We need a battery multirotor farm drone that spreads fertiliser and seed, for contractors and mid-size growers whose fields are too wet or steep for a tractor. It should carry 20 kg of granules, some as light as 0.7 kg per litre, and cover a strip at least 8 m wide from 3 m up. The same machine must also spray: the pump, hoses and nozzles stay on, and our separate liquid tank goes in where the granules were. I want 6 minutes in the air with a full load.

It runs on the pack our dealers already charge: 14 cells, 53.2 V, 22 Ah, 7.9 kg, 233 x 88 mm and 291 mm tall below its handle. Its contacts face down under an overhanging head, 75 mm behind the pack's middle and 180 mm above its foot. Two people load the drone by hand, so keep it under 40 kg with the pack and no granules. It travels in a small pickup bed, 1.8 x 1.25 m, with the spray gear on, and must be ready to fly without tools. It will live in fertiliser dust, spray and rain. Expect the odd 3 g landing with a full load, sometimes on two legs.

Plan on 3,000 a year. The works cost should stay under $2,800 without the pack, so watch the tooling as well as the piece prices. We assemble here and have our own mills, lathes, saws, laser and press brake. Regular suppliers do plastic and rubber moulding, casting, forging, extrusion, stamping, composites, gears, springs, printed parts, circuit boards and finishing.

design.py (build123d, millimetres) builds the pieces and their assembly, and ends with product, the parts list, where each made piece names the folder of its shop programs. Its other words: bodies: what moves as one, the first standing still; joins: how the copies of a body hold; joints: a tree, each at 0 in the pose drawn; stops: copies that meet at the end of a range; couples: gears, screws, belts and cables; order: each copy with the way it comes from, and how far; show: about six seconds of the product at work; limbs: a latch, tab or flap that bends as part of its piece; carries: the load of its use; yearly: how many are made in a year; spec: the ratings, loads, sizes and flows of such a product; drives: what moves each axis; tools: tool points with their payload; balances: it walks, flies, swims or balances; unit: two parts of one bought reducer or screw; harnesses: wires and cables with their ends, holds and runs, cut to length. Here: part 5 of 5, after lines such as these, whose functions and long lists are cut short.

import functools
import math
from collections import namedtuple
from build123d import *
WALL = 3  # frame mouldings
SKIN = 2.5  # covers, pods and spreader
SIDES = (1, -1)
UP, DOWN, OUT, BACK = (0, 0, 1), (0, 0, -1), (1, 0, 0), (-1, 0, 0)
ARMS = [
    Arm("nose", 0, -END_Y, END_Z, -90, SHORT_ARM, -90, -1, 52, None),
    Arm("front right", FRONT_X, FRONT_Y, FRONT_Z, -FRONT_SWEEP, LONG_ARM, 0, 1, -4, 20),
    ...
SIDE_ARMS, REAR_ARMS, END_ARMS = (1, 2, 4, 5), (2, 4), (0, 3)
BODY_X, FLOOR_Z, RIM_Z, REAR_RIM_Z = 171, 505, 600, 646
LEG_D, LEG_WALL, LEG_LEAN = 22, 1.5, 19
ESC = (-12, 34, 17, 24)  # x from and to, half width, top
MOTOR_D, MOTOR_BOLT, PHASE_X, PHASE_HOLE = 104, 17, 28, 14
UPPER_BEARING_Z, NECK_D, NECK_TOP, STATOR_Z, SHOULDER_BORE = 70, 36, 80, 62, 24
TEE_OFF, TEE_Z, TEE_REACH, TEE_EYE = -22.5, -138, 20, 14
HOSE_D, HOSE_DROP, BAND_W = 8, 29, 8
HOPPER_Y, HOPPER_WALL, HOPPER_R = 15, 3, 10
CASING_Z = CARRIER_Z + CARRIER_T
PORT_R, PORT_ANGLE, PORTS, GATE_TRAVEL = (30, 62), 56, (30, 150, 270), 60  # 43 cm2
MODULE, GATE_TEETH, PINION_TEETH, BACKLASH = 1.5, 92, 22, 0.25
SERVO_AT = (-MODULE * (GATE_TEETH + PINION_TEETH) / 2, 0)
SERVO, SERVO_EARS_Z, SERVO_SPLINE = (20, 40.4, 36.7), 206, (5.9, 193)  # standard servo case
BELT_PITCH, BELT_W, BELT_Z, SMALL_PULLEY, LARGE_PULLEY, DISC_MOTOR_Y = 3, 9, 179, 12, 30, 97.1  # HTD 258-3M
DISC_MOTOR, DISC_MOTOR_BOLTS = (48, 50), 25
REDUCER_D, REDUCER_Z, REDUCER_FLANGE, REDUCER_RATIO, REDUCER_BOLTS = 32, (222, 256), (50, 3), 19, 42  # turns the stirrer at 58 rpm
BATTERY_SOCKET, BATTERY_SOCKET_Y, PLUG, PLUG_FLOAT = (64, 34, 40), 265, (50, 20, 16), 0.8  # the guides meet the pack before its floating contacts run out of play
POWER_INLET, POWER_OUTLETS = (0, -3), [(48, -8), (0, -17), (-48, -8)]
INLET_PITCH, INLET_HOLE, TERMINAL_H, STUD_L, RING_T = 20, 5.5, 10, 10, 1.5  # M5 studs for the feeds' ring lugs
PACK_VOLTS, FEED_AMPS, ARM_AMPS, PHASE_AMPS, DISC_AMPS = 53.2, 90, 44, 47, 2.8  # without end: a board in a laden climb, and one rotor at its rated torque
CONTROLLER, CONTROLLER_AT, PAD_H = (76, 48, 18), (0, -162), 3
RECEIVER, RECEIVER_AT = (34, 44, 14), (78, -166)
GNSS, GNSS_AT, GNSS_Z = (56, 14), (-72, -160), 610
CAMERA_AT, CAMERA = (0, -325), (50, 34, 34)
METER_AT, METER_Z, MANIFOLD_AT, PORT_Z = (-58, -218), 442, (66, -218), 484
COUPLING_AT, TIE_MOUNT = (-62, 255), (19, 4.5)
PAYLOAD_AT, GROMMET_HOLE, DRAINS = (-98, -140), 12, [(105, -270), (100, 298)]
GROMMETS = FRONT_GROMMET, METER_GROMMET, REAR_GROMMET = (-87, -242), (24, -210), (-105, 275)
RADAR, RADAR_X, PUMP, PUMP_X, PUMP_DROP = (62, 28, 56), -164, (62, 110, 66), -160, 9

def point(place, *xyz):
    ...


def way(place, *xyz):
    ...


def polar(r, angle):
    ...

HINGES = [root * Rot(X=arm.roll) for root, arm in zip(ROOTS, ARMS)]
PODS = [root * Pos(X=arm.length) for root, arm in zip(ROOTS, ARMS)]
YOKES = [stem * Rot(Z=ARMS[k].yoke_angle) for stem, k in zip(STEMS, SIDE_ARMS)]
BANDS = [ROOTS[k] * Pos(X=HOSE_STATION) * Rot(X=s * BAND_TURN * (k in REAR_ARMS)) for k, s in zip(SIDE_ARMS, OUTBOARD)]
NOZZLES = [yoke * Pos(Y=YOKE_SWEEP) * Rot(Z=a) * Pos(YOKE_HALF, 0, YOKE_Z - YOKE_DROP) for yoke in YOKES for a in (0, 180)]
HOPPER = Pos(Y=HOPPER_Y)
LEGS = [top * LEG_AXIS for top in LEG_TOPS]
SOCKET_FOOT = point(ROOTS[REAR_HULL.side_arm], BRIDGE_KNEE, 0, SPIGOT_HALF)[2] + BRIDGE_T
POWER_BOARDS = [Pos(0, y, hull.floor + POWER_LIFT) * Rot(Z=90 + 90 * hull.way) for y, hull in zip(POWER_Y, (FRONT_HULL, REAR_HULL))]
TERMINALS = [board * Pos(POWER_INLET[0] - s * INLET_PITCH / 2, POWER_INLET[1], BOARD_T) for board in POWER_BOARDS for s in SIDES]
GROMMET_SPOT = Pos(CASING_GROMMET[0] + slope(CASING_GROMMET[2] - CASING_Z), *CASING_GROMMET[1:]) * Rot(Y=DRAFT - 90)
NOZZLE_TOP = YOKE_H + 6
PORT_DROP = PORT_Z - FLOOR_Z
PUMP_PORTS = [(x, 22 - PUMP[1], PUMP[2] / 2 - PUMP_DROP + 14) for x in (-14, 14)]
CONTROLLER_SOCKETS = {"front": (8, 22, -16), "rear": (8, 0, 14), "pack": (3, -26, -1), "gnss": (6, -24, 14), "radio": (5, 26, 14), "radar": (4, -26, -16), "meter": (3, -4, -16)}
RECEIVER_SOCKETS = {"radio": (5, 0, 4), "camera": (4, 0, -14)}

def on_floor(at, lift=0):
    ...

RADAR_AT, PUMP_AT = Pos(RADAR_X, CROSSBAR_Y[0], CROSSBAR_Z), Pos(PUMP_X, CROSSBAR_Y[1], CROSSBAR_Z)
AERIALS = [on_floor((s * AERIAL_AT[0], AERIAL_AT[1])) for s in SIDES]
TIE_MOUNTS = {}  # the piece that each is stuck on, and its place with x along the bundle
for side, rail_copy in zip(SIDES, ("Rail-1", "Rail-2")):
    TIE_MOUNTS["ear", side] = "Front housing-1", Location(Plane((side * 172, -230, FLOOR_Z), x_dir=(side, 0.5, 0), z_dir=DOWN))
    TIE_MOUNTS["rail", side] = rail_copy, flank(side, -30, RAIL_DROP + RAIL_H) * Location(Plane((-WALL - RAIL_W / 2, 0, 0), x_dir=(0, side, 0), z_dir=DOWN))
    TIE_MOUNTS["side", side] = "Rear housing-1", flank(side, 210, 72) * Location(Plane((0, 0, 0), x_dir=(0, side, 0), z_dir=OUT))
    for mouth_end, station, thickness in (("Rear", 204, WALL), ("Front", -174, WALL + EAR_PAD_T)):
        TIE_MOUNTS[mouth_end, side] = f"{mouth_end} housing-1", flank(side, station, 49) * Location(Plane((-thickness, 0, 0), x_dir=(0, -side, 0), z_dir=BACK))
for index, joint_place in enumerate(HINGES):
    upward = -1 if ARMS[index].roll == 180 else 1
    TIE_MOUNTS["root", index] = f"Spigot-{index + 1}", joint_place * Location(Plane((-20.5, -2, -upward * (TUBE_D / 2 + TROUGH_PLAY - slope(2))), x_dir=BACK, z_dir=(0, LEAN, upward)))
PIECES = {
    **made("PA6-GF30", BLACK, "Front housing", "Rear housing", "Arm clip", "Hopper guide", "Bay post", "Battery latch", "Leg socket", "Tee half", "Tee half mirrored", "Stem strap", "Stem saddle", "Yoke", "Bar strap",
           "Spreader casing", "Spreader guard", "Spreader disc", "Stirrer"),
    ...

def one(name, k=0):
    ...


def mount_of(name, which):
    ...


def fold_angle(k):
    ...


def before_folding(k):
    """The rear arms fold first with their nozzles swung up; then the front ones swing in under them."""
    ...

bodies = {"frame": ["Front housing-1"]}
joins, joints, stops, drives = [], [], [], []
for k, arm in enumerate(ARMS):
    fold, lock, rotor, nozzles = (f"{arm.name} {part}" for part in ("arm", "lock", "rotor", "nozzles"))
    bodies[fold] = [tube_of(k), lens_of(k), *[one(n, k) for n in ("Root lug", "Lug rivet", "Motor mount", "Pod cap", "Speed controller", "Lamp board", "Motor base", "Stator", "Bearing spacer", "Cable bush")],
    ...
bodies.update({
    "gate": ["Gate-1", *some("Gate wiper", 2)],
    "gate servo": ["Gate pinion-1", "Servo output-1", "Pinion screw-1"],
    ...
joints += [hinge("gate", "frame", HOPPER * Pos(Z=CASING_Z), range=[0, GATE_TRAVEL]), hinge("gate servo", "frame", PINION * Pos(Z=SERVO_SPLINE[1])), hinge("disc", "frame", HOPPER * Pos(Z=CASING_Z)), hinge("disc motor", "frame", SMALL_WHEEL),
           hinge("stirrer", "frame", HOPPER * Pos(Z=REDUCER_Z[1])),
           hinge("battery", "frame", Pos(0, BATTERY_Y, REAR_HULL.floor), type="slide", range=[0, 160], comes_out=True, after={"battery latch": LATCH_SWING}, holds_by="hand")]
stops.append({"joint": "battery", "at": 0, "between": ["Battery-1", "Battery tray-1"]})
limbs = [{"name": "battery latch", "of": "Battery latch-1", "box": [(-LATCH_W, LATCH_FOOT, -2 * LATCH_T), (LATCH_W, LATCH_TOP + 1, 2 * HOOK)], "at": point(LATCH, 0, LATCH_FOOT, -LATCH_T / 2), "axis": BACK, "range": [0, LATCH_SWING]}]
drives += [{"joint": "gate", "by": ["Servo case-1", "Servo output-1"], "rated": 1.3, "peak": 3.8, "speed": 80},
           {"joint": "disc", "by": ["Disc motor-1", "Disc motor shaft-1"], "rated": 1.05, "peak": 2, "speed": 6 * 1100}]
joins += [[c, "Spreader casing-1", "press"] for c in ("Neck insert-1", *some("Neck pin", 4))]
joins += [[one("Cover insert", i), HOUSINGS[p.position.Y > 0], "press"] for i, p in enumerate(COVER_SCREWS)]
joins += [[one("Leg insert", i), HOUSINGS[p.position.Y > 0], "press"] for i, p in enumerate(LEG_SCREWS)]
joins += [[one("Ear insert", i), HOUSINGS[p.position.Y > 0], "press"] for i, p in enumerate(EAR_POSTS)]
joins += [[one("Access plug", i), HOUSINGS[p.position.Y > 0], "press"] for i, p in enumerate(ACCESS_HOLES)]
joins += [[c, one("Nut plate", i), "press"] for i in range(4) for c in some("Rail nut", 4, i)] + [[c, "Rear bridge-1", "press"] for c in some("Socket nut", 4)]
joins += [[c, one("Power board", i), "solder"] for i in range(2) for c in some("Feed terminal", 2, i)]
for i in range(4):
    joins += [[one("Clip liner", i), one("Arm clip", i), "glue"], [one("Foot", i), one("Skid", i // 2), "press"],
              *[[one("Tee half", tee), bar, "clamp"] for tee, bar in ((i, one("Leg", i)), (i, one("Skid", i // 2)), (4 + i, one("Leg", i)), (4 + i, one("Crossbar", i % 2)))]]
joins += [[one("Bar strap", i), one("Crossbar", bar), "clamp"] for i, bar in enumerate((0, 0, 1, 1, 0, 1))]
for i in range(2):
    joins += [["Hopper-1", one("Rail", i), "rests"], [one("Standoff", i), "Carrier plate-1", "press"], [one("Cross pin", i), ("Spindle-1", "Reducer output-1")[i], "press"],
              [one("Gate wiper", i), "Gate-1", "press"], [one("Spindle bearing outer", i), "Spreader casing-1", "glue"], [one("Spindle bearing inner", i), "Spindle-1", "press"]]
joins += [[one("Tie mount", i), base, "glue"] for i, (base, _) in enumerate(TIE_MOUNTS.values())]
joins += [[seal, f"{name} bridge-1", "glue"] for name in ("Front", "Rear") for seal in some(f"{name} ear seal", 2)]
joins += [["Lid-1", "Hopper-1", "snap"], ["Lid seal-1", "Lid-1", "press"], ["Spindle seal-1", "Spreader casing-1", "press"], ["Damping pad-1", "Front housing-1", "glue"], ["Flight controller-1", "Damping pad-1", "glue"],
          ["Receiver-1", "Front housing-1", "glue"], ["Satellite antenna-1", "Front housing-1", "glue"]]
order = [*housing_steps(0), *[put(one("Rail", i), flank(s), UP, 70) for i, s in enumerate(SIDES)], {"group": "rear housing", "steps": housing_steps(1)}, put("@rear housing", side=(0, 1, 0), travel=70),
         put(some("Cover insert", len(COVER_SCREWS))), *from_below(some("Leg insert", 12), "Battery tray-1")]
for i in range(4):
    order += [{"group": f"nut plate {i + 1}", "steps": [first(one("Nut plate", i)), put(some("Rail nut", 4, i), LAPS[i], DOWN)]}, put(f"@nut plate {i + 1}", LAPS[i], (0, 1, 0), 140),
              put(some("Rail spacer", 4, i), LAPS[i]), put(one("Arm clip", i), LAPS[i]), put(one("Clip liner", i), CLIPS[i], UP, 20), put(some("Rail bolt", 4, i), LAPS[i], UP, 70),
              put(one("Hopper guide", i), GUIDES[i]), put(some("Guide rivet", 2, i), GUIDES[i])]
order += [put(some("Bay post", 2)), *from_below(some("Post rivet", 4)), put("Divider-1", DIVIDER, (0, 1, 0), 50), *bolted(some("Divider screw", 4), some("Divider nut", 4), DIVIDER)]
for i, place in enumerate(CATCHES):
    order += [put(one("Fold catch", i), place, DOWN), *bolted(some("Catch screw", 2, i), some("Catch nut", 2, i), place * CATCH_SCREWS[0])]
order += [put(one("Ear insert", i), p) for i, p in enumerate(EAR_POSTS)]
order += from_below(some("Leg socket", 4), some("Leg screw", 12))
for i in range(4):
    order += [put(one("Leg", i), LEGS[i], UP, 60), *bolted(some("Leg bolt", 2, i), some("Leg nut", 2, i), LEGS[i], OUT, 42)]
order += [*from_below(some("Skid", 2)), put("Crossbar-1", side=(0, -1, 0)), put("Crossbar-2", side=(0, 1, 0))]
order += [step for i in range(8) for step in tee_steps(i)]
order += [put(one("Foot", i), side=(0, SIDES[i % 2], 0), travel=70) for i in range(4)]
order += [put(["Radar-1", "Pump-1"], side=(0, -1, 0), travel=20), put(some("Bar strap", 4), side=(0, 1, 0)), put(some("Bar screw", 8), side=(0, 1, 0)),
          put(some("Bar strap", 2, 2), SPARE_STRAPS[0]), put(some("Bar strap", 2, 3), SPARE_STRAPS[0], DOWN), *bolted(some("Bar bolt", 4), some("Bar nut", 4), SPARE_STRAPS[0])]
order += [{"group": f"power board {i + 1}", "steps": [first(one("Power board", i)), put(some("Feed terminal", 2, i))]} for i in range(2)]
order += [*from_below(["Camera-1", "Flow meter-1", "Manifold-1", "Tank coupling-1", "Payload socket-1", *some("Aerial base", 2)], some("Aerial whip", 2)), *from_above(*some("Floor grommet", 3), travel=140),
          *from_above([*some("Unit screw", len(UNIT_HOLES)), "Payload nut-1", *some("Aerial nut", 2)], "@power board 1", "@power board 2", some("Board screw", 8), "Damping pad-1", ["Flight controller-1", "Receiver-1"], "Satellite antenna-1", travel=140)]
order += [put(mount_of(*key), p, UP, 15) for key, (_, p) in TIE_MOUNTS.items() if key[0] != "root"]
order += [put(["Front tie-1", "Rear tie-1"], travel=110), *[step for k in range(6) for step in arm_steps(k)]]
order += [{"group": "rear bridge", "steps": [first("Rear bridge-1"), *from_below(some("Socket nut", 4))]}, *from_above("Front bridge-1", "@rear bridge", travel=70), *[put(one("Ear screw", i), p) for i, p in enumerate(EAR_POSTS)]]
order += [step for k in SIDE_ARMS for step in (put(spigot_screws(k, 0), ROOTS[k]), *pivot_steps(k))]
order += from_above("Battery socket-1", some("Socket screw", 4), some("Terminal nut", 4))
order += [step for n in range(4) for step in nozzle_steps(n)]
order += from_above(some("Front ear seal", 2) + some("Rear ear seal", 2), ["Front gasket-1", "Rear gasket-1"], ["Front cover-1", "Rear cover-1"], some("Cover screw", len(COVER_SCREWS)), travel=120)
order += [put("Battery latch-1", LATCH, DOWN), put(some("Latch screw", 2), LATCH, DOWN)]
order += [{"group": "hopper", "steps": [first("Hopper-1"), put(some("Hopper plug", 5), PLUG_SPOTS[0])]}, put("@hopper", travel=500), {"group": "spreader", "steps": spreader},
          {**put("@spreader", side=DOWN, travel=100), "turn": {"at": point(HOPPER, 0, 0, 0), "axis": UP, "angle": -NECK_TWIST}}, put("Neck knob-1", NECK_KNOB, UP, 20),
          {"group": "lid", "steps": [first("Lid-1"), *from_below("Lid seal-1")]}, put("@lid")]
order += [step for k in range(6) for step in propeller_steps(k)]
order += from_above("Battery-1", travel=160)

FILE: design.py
# ---- Wiring and hoses
#   Disc motor, 2.8 A: front board, fuse F2 > payload socket > spreader lead > spreader board. Pump, 1.2 A: rear board, fuse F2 > pump lead.
# Charge: the pack's gauge sends charge, current, cell voltages and heat over CAN to the flight controller, which also reads the rail through a 21 to 1 divider on each power board (SENSE).
# 12 V rail, 1 A from either power board: flight controller, which feeds receiver, camera, radar, flow meter and, at 5 V, the satellite antenna.
# There is no stop button: the transmitter cuts all throttles, and the pack's switch cuts every rail.
# 12 V from each speed controller, 75 mA: its lamp. 6 V rail, 3 A from the spreader board: gate servo.
def end(copy, by, place, at=(0, 0, 0), out=UP, row=OUT, **more):
    return {"on": copy, "by": by, "at": point(place, *at), "out": way(place, *out), "row": way(place, *row), **more}


def on_board(copy, ref, **more):
    return {"board": copy, "ref": ref, **more}


def hold(place, at, along, **more):
    return {"at": point(place, *at), "along": way(place, *along), **more}


def mount_tie(name, which, d):
    return hold(TIE_MOUNTS[name, which][1], (0, 0, TIE_MOUNT[1] + d / 2 + 0.1), OUT, tie=mount_of(name, which))


def leg_tie(leg, station, d, angle=0):
    return hold(LEGS[leg], (*polar((LEG_D + d) / 2 + 0.2, angle), station), DOWN, tie=one("Leg", leg))


def avionics_socket(copy, place, size, socket):
    pins, x, y = socket
    return end(copy, f"JST GH {pins}", place, (x, y, size[2]), keyed="lead length")


def controller(name):
    return avionics_socket("Flight controller-1", on_floor(CONTROLLER_AT, WALL + PAD_H), CONTROLLER, CONTROLLER_SOCKETS[name])


def receiver(name):
    return avionics_socket("Receiver-1", on_floor(RECEIVER_AT, WALL), RECEIVER, RECEIVER_SOCKETS[name])


def colours(nets):
    spare = iter(("white", "yellow", "blue", "green", "orange", "grey"))
    return ["black" if net == "GND" else "red" if net[0] in "+V" else next(spare) for net in nets]


def current(net, amps):
    return amps if net == "GND" or net[0] in "+V" or net.startswith("PHASE") else 0.01


def socket_lead(x, **more):
    return end("Battery socket-1", "lead", Pos(x, BATTERY_SOCKET_Y - BATTERY_SOCKET[1] / 2, SOCKET_FOOT), out=DOWN, row=BACK, **more)


def ring_lug(k, out):
    return end(one("Feed terminal", k), "ring M5", Pos(TERMINALS[k].position), (0, 0, TERMINAL_H), out, UP)


def leads(nets, size, amps):
    return [[net, f"a.{k + 1}", f"b.{k + 1}", f"{size} silicone {colour}", current(net, amps)] for k, (net, colour) in enumerate(zip(nets, colours(nets)))]


def cores(nets, amps):
    return [[net, str(k + 1), str(k + 1), colour, current(net, amps)] for k, (net, colour) in enumerate(zip(nets, colours(nets)))]


def wires(name, after, a, b, via, nets, size, amps, **run):
    return {"name": name, "after": after, "ends": {"a": a, "b": b}, "runs": [{"via": ["a", *via, "b"], **run}], "wires": leads(nets, size, amps)}


def cable(name, after, a, b, via, kind, d, nets=(), amps=0, holds={}):
    return {"name": name, "after": after, "ends": {"a": a, "b": b}, "holds": holds, "runs": [["a", *via, "b"]], "cables": [{"kind": kind, "d": d, "from": "a", "to": "b", **({"cores": cores(nets, amps)} if nets else {})}]}


def hose(name, a, b, via, d, holds={}):
    return cable(name, "Strap nut-8", a, b, via, f"white PU hose {d}x{d - 2 - (d > 6)}", d, holds=holds)


def arm_harnesses(k):
    arm, pod, joint, esc = ARMS[k], PODS[k], HINGES[k], one("Speed controller", k)
    rear, name = arm.y > 0, arm.name.capitalize()
    outlet = 1 if k in END_ARMS else 2 * ((arm.x > 0) == rear)
    board, place, (x, y) = one("Power board", rear), POWER_BOARDS[rear], POWER_OUTLETS[outlet]
    bore = [point(joint, s, *polar(13, 1.7 * s)) for s in range(arm.length - 70, 40, -40)]  # the slack for folding lies coiled in the tube
    holds = {"root": mount_tie("root", k, 11)}
    if k in END_ARMS:
        trunk, tails = ["esc", 535, *bore, "root"], (86, 84) if rear else (120, 117)
    else:
        holds["fork"] = hold(place, (1.7 * x, y + 14, 62), (-x, -30, -12 * rear))
        trunk, tails = ["esc", 800, *bore, "root", 110 if rear else 102, "fork"], (58, 75)
    plugged = {"keyed": "lead length", "after": one("Pivot nut", k)}
    feed = {"name": f"{name} arm lead", "after": one("Pod screw", 6 * k), "holds": holds,
            "ends": {"esc": end(esc, "lead", pod, (ESC[0], 0, 0), BACK, (0, 1, 0), pitch=5), "power": on_board(board, f"J{outlet + 2}", **plugged), "throttle": on_board(board, f"J{outlet + 5}", **plugged)},
            "runs": [{"via": trunk, "cover": "braid"}, [trunk[-1], tails[0], "power"], [trunk[-1], tails[1], "throttle"]],
            "wires": [["GND", "esc.1", "power.1", "AWG10 silicone black", ARM_AMPS], ["VBAT", "esc.2", "power.2", "AWG10 silicone red", ARM_AMPS],
                      [f"PWM{outlet + 1}", "esc.3", "throttle.1", "AWG26 silicone white", 0.01], ["GND", "esc.4", "throttle.2", "AWG26 silicone black", 0.01]]}
    phases = wires(f"{name} phases", one("Motor screw", 4 * k), end(one("Stator", k), "lead", pod, (PHASE_X, 0, STATOR_Z), DOWN, (0, 1, 0), pitch=4.6), end(esc, "solder", pod, (ESC[0], 9, ESC[3] - 10), BACK, (0, 1, 0), pitch=5),
                   [115, *[point(pod, *at) for at in ((PHASE_X, 0, 44), (14, 11, 33), (-14, 13, 38), (-27, 11, 27))]], ["PHASE U", "PHASE V", "PHASE W"], "AWG10", PHASE_AMPS)
    lamp = wires(f"{name} lamp lead", one("Lamp board", k), on_board(one("Lamp board", k), "J1", out=way(pod, *BACK)), end(esc, "solder", pod, (ESC[0] + 4, -12, ESC[3]), pitch=2.5),
                 [90, *[point(pod, *at) for at in ((37, -3, 12), (36, -14, 28), (10, -17, 36))]], ["GND", "+12V"], "AWG26", 0.08)
    return [feed, phases, lamp]


def nozzle_hoses(n):
    k = SIDE_ARMS[n]
    arm, name, tee = ARMS[k], ARMS[k].name.capitalize(), one("Hose tee", n)
    sx, sy, left = math.copysign(1, arm.x), math.copysign(1, arm.y), arm.x < 0
    start = end("Manifold-1", "fitting", on_floor(MANIFOLD_AT), (9 * sx, 24 * sy, PORT_DROP), (0, sy, 0))
    if sy < 0:
        via = [*((264, (0, -280, 490)) if left else (130, (112, -272, 488))), "ear", 408, (sx * 340, -262, 478), "band"]
    else:
        via = [*((315, (0, -150, 484), (-70, -116, 486)) if left else (205,)), (sx * 118, -100, 492), "rail", 246, (sx * 178, 130, 526), "side", 421, (sx * 290, 352, 580), "band"]
    holds = {"band": hold(BANDS[n], (0, 0, -HOSE_DROP), OUT, by=one("Hose band", n)), **{at: mount_tie(at, sx, HOSE_D) for at in ("ear", "rail", "side") if at in via}}
    main = hose(f"{name} hose", start, end(tee, "fitting", YOKES[n], (0, TEE_OFF, TEE_Z + TEE_REACH)), [*via, 284], HOSE_D, holds)
    return [main, *[hose(f"{name} nozzle hose {i + 1}", end(tee, "fitting", YOKES[n], (s * TEE_REACH, TEE_OFF, TEE_Z), (s, 0, 0), UP), end(one("Nozzle body", 2 * n + i), "fitting", NOZZLES[2 * n + i], (0, 0, NOZZLE_TOP)),
                         [195, point(YOKES[n], s * 125, 6, TEE_Z - 6)], 6) for i, s in enumerate(SIDES)]]


INSIDE, SOCKET_IN = "Satellite antenna-1", "Socket screw-4"
POLES = [("GND", "AWG6 silicone black"), ("VBAT", "AWG6 silicone red")]
SIGNALS, PAYLOAD = ["+12V", "GND", "PWM1", "PWM2", "PWM3", "AUX1", "AUX2", "SENSE"], ["VPAY", "GND", "AUX1", "AUX2"]
RAIL_WAY = {s: [(s * 100, 264, 556), (s * 131, 248, 551), (s * 143, 226, 551), "Rear", 378, "Front"] for s in SIDES}
harnesses = [
    *[{"name": f"Rear feed {net}", "after": SOCKET_IN, "ends": {"a": socket_lead(x), "b": ring_lug(2 + k, (0, -1, 0))}, "runs": [["a", 140, "b"]], "wires": [[net, "a.1", "b.1", size, FEED_AMPS]]}
      for k, ((net, size), x) in enumerate(zip(POLES, (4, -10)))],
    {"name": "Front feed", "after": INSIDE, "ends": {"a": socket_lead(20, pitch=9), "GND": ring_lug(0, (0.3, 1, 0)), "VBAT": ring_lug(1, (1, 0.6, 0))},
     "holds": {"sleeve": hold(Location(), (78, 272, 553), (6, -1, -2)), **{at: mount_tie(at, 1, 14.4) for at in ("Rear", "Front")}},
     "runs": [{"via": ["a", 120, (45, 274, 588), "sleeve"], "cover": "braid"},  # the braid guards both poles at the rear tie's edge
              ["sleeve", 112, *RAIL_WAY[1]], ["Front", 215, (132, -198, 551), (60, -200, 552), (10, -222, 540), "GND"], ["Front", 180, (132, -204, 551), (80, -222, 548), "VBAT"]],
     "wires": [[net, f"a.{k + 1}", f"{net}.1", size, FEED_AMPS] for k, (net, size) in enumerate(POLES)]},
    wires("Front signals", INSIDE, on_board("Power board-1", "J8"), controller("front"), [90], SIGNALS, "AWG26", 0.75, cover="braid"),
    {"name": "Rear signals", "after": INSIDE, "ends": {"a": on_board("Power board-2", "J8"), "b": controller("rear"), "pack": socket_lead(-24), "gauge": controller("pack")},
     "holds": {at: mount_tie(at, -1, 5.8) for at in ("Rear", "Front")},
     "runs": [{"via": ["a", 160, *RAIL_WAY[-1], 215, (-135, -199, 556), (-60, -195, 562), (-14, -162, 562), "b"], "cover": "braid"},
              {"via": ["pack", 220, (-45, 270, 600), (-100, 270, 566), (-131, 248, 558), "Rear"], "cover": "braid"},
              {"via": ["Front", 185, (-135, -197, 563), (-60, -186, 566), (-34, -168, 560), "gauge"], "cover": "braid"}],
     "wires": leads(SIGNALS, "AWG26", 0.75), "cables": [{"kind": "3x0.14 twisted pair cable", "d": 3, "from": "pack", "to": "gauge", "cores": cores(["GND", "CANH", "CANL"], 0.01)}]},
    wires("Payload leads", INSIDE, end("Payload socket-1", "lead", on_floor(PAYLOAD_AT, 13), pitch=2), on_board("Power board-1", "J9"), [140, (-99, -165, 542), (-88, -205, 540)], PAYLOAD, "AWG22", DISC_AMPS + 0.1),
    wires("Radio link", INSIDE, receiver("radio"), controller("radio"), [75], ["+12V", "GND", "SBUS", "TX>RX", "RX>TX"], "AWG28", 0.42),
    wires("Satellite lead", INSIDE, end("Satellite antenna-1", "lead", Pos(*GNSS_AT, GNSS_Z), (GNSS[0] / 2, 0, 4), OUT, (0, 1, 0), pitch=1.3), controller("gnss"), [105], ["+5V", "GND", "TX>RX", "RX>TX", "SCL", "SDA"], "AWG28", 0.1, cover="braid"),
    cable("Camera lead", INSIDE, end("Camera-1", "lead", on_floor(CAMERA_AT)), receiver("camera"), [260, (30, -322, 535), (84, -295, 516), (86, -235, 520), (82, -205, 545)], "4x0.08 screened cable", 3, ["+12V", "GND", "CVBS", "LAMPS"], 0.25),
    cable("Radar lead", INSIDE, end("Radar-1", "lead", RADAR_AT, (0, -32, RADAR[2] / 2)), controller("radar"),
          [115, "low", 82, "high", 320, (*FRONT_GROMMET, 490), (*FRONT_GROMMET, 526), (-62, -208, 557)], "4x0.14 twisted pair cable", 3.6, ["+12V", "GND", "CANH", "CANL"], 0.17,
          {"low": leg_tie(2, 200, 3.6), "high": leg_tie(2, 120, 3.6)}),
    cable("Flow meter lead", INSIDE, end("Flow meter-1", "lead", Pos(*METER_AT, METER_Z), (17, 0, 0), OUT, UP), controller("meter"),
          [195, (-5, -212, 456), (*METER_GROMMET, 492), (*METER_GROMMET, 520), (12, -196, 552)], "3x0.14 cable", 3, ["+12V", "GND", "PULSE"], 0.02),
    cable("Pump lead", INSIDE, end("Pump-1", "lead", PUMP_AT, (0, -40, PUMP[0] / 2 - 4 - PUMP_DROP)), on_board("Power board-2", "J9", fitted_in_place=True),
          [90, "low", 72, "high", 380, (*REAR_GROMMET, 490), (*REAR_GROMMET, 522), (-60, 254, 552), (20, 256, 552)], "3x0.25 cable", 4.4, PAYLOAD[:3], 1.2, {"low": leg_tie(3, 200, 4.4), "high": leg_tie(3, 130, 4.4)}),
    *[cable(f"Aerial lead {i + 1}", INSIDE, end(one("Aerial base", i), "lead", AERIALS[i], (0, 0, 11)), end("Receiver-1", "U.FL", on_floor(RECEIVER_AT, WALL), (s * 9, 16, RECEIVER[2]), row=(0, 1, 0), exit=(s, 0, 0)), via, "coax 1.13", 1.13)
      for i, (s, via) in enumerate(((1, [65, (112, -165, 532)]), (-1, [265, (-100, -186, 530), (-50, -186, 514), (-46, -134, 514), (44, -134, 516)])))],
    cable("Spreader lead", "Disc motor screw-1", on_board("Spreader board-1", "J1"), end("Payload socket-1", "M12 4", on_floor(PAYLOAD_AT, -13), out=DOWN, after="Neck knob-1", fitted_in_place=True),
          [52, (-85, 72, 228), "grommet", 368, (-146, 20, 250), (-128, -105, 345)], "4x0.34 cable", 4.8, PAYLOAD, DISC_AMPS + 0.1, {"grommet": hold(HOPPER * GROMMET_SPOT, (0, 0, -SKIN / 2), UP, by="Casing grommet-1")}),
    wires("Disc motor lead", "Disc motor screw-1", end("Disc motor-1", "lead", HOPPER, (-DISC_MOTOR[0] / 2, DISC_MOTOR_Y, CASING_Z + 40), BACK, UP, pitch=1.8), on_board("Spreader board-1", "J2"), [55], PAYLOAD[:3], "AWG22", DISC_AMPS),
    wires("Servo lead", "Servo screw-1", end("Servo case-1", "lead", HOPPER, (SERVO_AT[0], 10.1 + SERVO[1] / 2, 231), (0, 1, 0), UP, pitch=1.4), on_board("Spreader board-1", "J3"),
          [92, (-84, 62, 234), (-68, 80, 232)], ["GND", "+6V", "AUX2"], "AWG24", 2),
    *[harness for k in range(6) for harness in arm_harnesses(k)],
    # The tank coupling is shut while the hopper stands in place of the liquid tank.
    hose("Suction hose", end("Pump-1", "fitting", PUMP_AT, PUMP_PORTS[0]), end("Tank coupling-1", "fitting", on_floor(COUPLING_AT), (-24, 0, PORT_DROP), BACK, UP), [275, (-160, 200, 350), (-135, 235, 440)], 10),
    hose("Pressure hose", end("Pump-1", "fitting", PUMP_AT, PUMP_PORTS[1]), end("Flow meter-1", "fitting", Pos(*METER_AT, METER_Z - 42), out=DOWN), [595, (-156, 130, 330), (-168, -20, 300), (-135, -160, 275), (-72, -212, 325)], 10),
    hose("Meter hose", end("Flow meter-1", "fitting", Pos(*METER_AT, PORT_Z), (24, 0, 0), OUT, UP), end("Manifold-1", "fitting", Pos(*MANIFOLD_AT, PORT_Z), (-32, 0, 0), BACK, UP), [68], 10),
    *[line for n in range(4) for line in nozzle_hoses(n)],
]


STOWED = {joint: value for k in (1, 5, 0, 3) for joint, value in {**before_folding(k), f"{ARMS[k].name} arm": fold_angle(k)}.items()}


def flying(turns, **more):
    return {**{f"{arm.name} rotor": 360 * turns * arm.spin + STOWED[f"{arm.name} rotor"] for arm in ARMS}, **more}


def stowing(*endings):
    return {"move": {joint: value for joint, value in STOWED.items() if joint.endswith(endings)}, "seconds": 0.8}


product = {
    "name": "Six-rotor farm drone with granule spreader",
    "yearly": 3000,
    "pieces": PIECES,
    "bodies": bodies,
    "joins": joins,
    "joints": joints,
    "stops": stops,
    "limbs": limbs,
    "couples": [{"follows": "gate servo", "drive": "gate", "ratio": -GATE_TEETH / PINION_TEETH, "between": ["Gate pinion-1", "Gate-1"]},
                {"follows": "disc motor", "drive": "disc", "between": ["Small pulley-1", "Large pulley-1"], "belt": "Belt-1"},
                {"follows": "stirrer", "drive": "disc", "ratio": 1 / REDUCER_RATIO, "between": ["Reducer output-1", "Reducer input-1"], "unit": True}],
    "drives": drives,
    "tools": [{"on": "Hopper-1", "at": (0, HOPPER_Y, RIM_Z), "payload_kg": 20}],
    "balances": True,  # it flies; unpowered it stands on its skids
    "order": order,
    "harnesses": harnesses,
    "carries": [{"on": ["Hopper-1"], "newtons": 200}],
    "show": [{"move": flying(2), "seconds": 1.2}, {"move": flying(5, gate=GATE_TRAVEL, disc=-720), "seconds": 1.2, "steady": True},
             {"move": flying(9, disc=-1800), "seconds": 1.6, "steady": True}, {"move": flying(11, gate=0, disc=-2160), "seconds": 1.2},
             stowing("lock", "blade 1", "blade 2"), stowing("nozzles", "nose arm", "tail arm"), stowing("rear right arm", "rear left arm"), stowing("front right arm", "front left arm")],
    "spec": {"grams": 31100,
             "volts": PACK_VOLTS, "loads": [{"on": "Motor mount-2", "newtons": 211, "way": UP}]},  # one rotor at full thrust
}
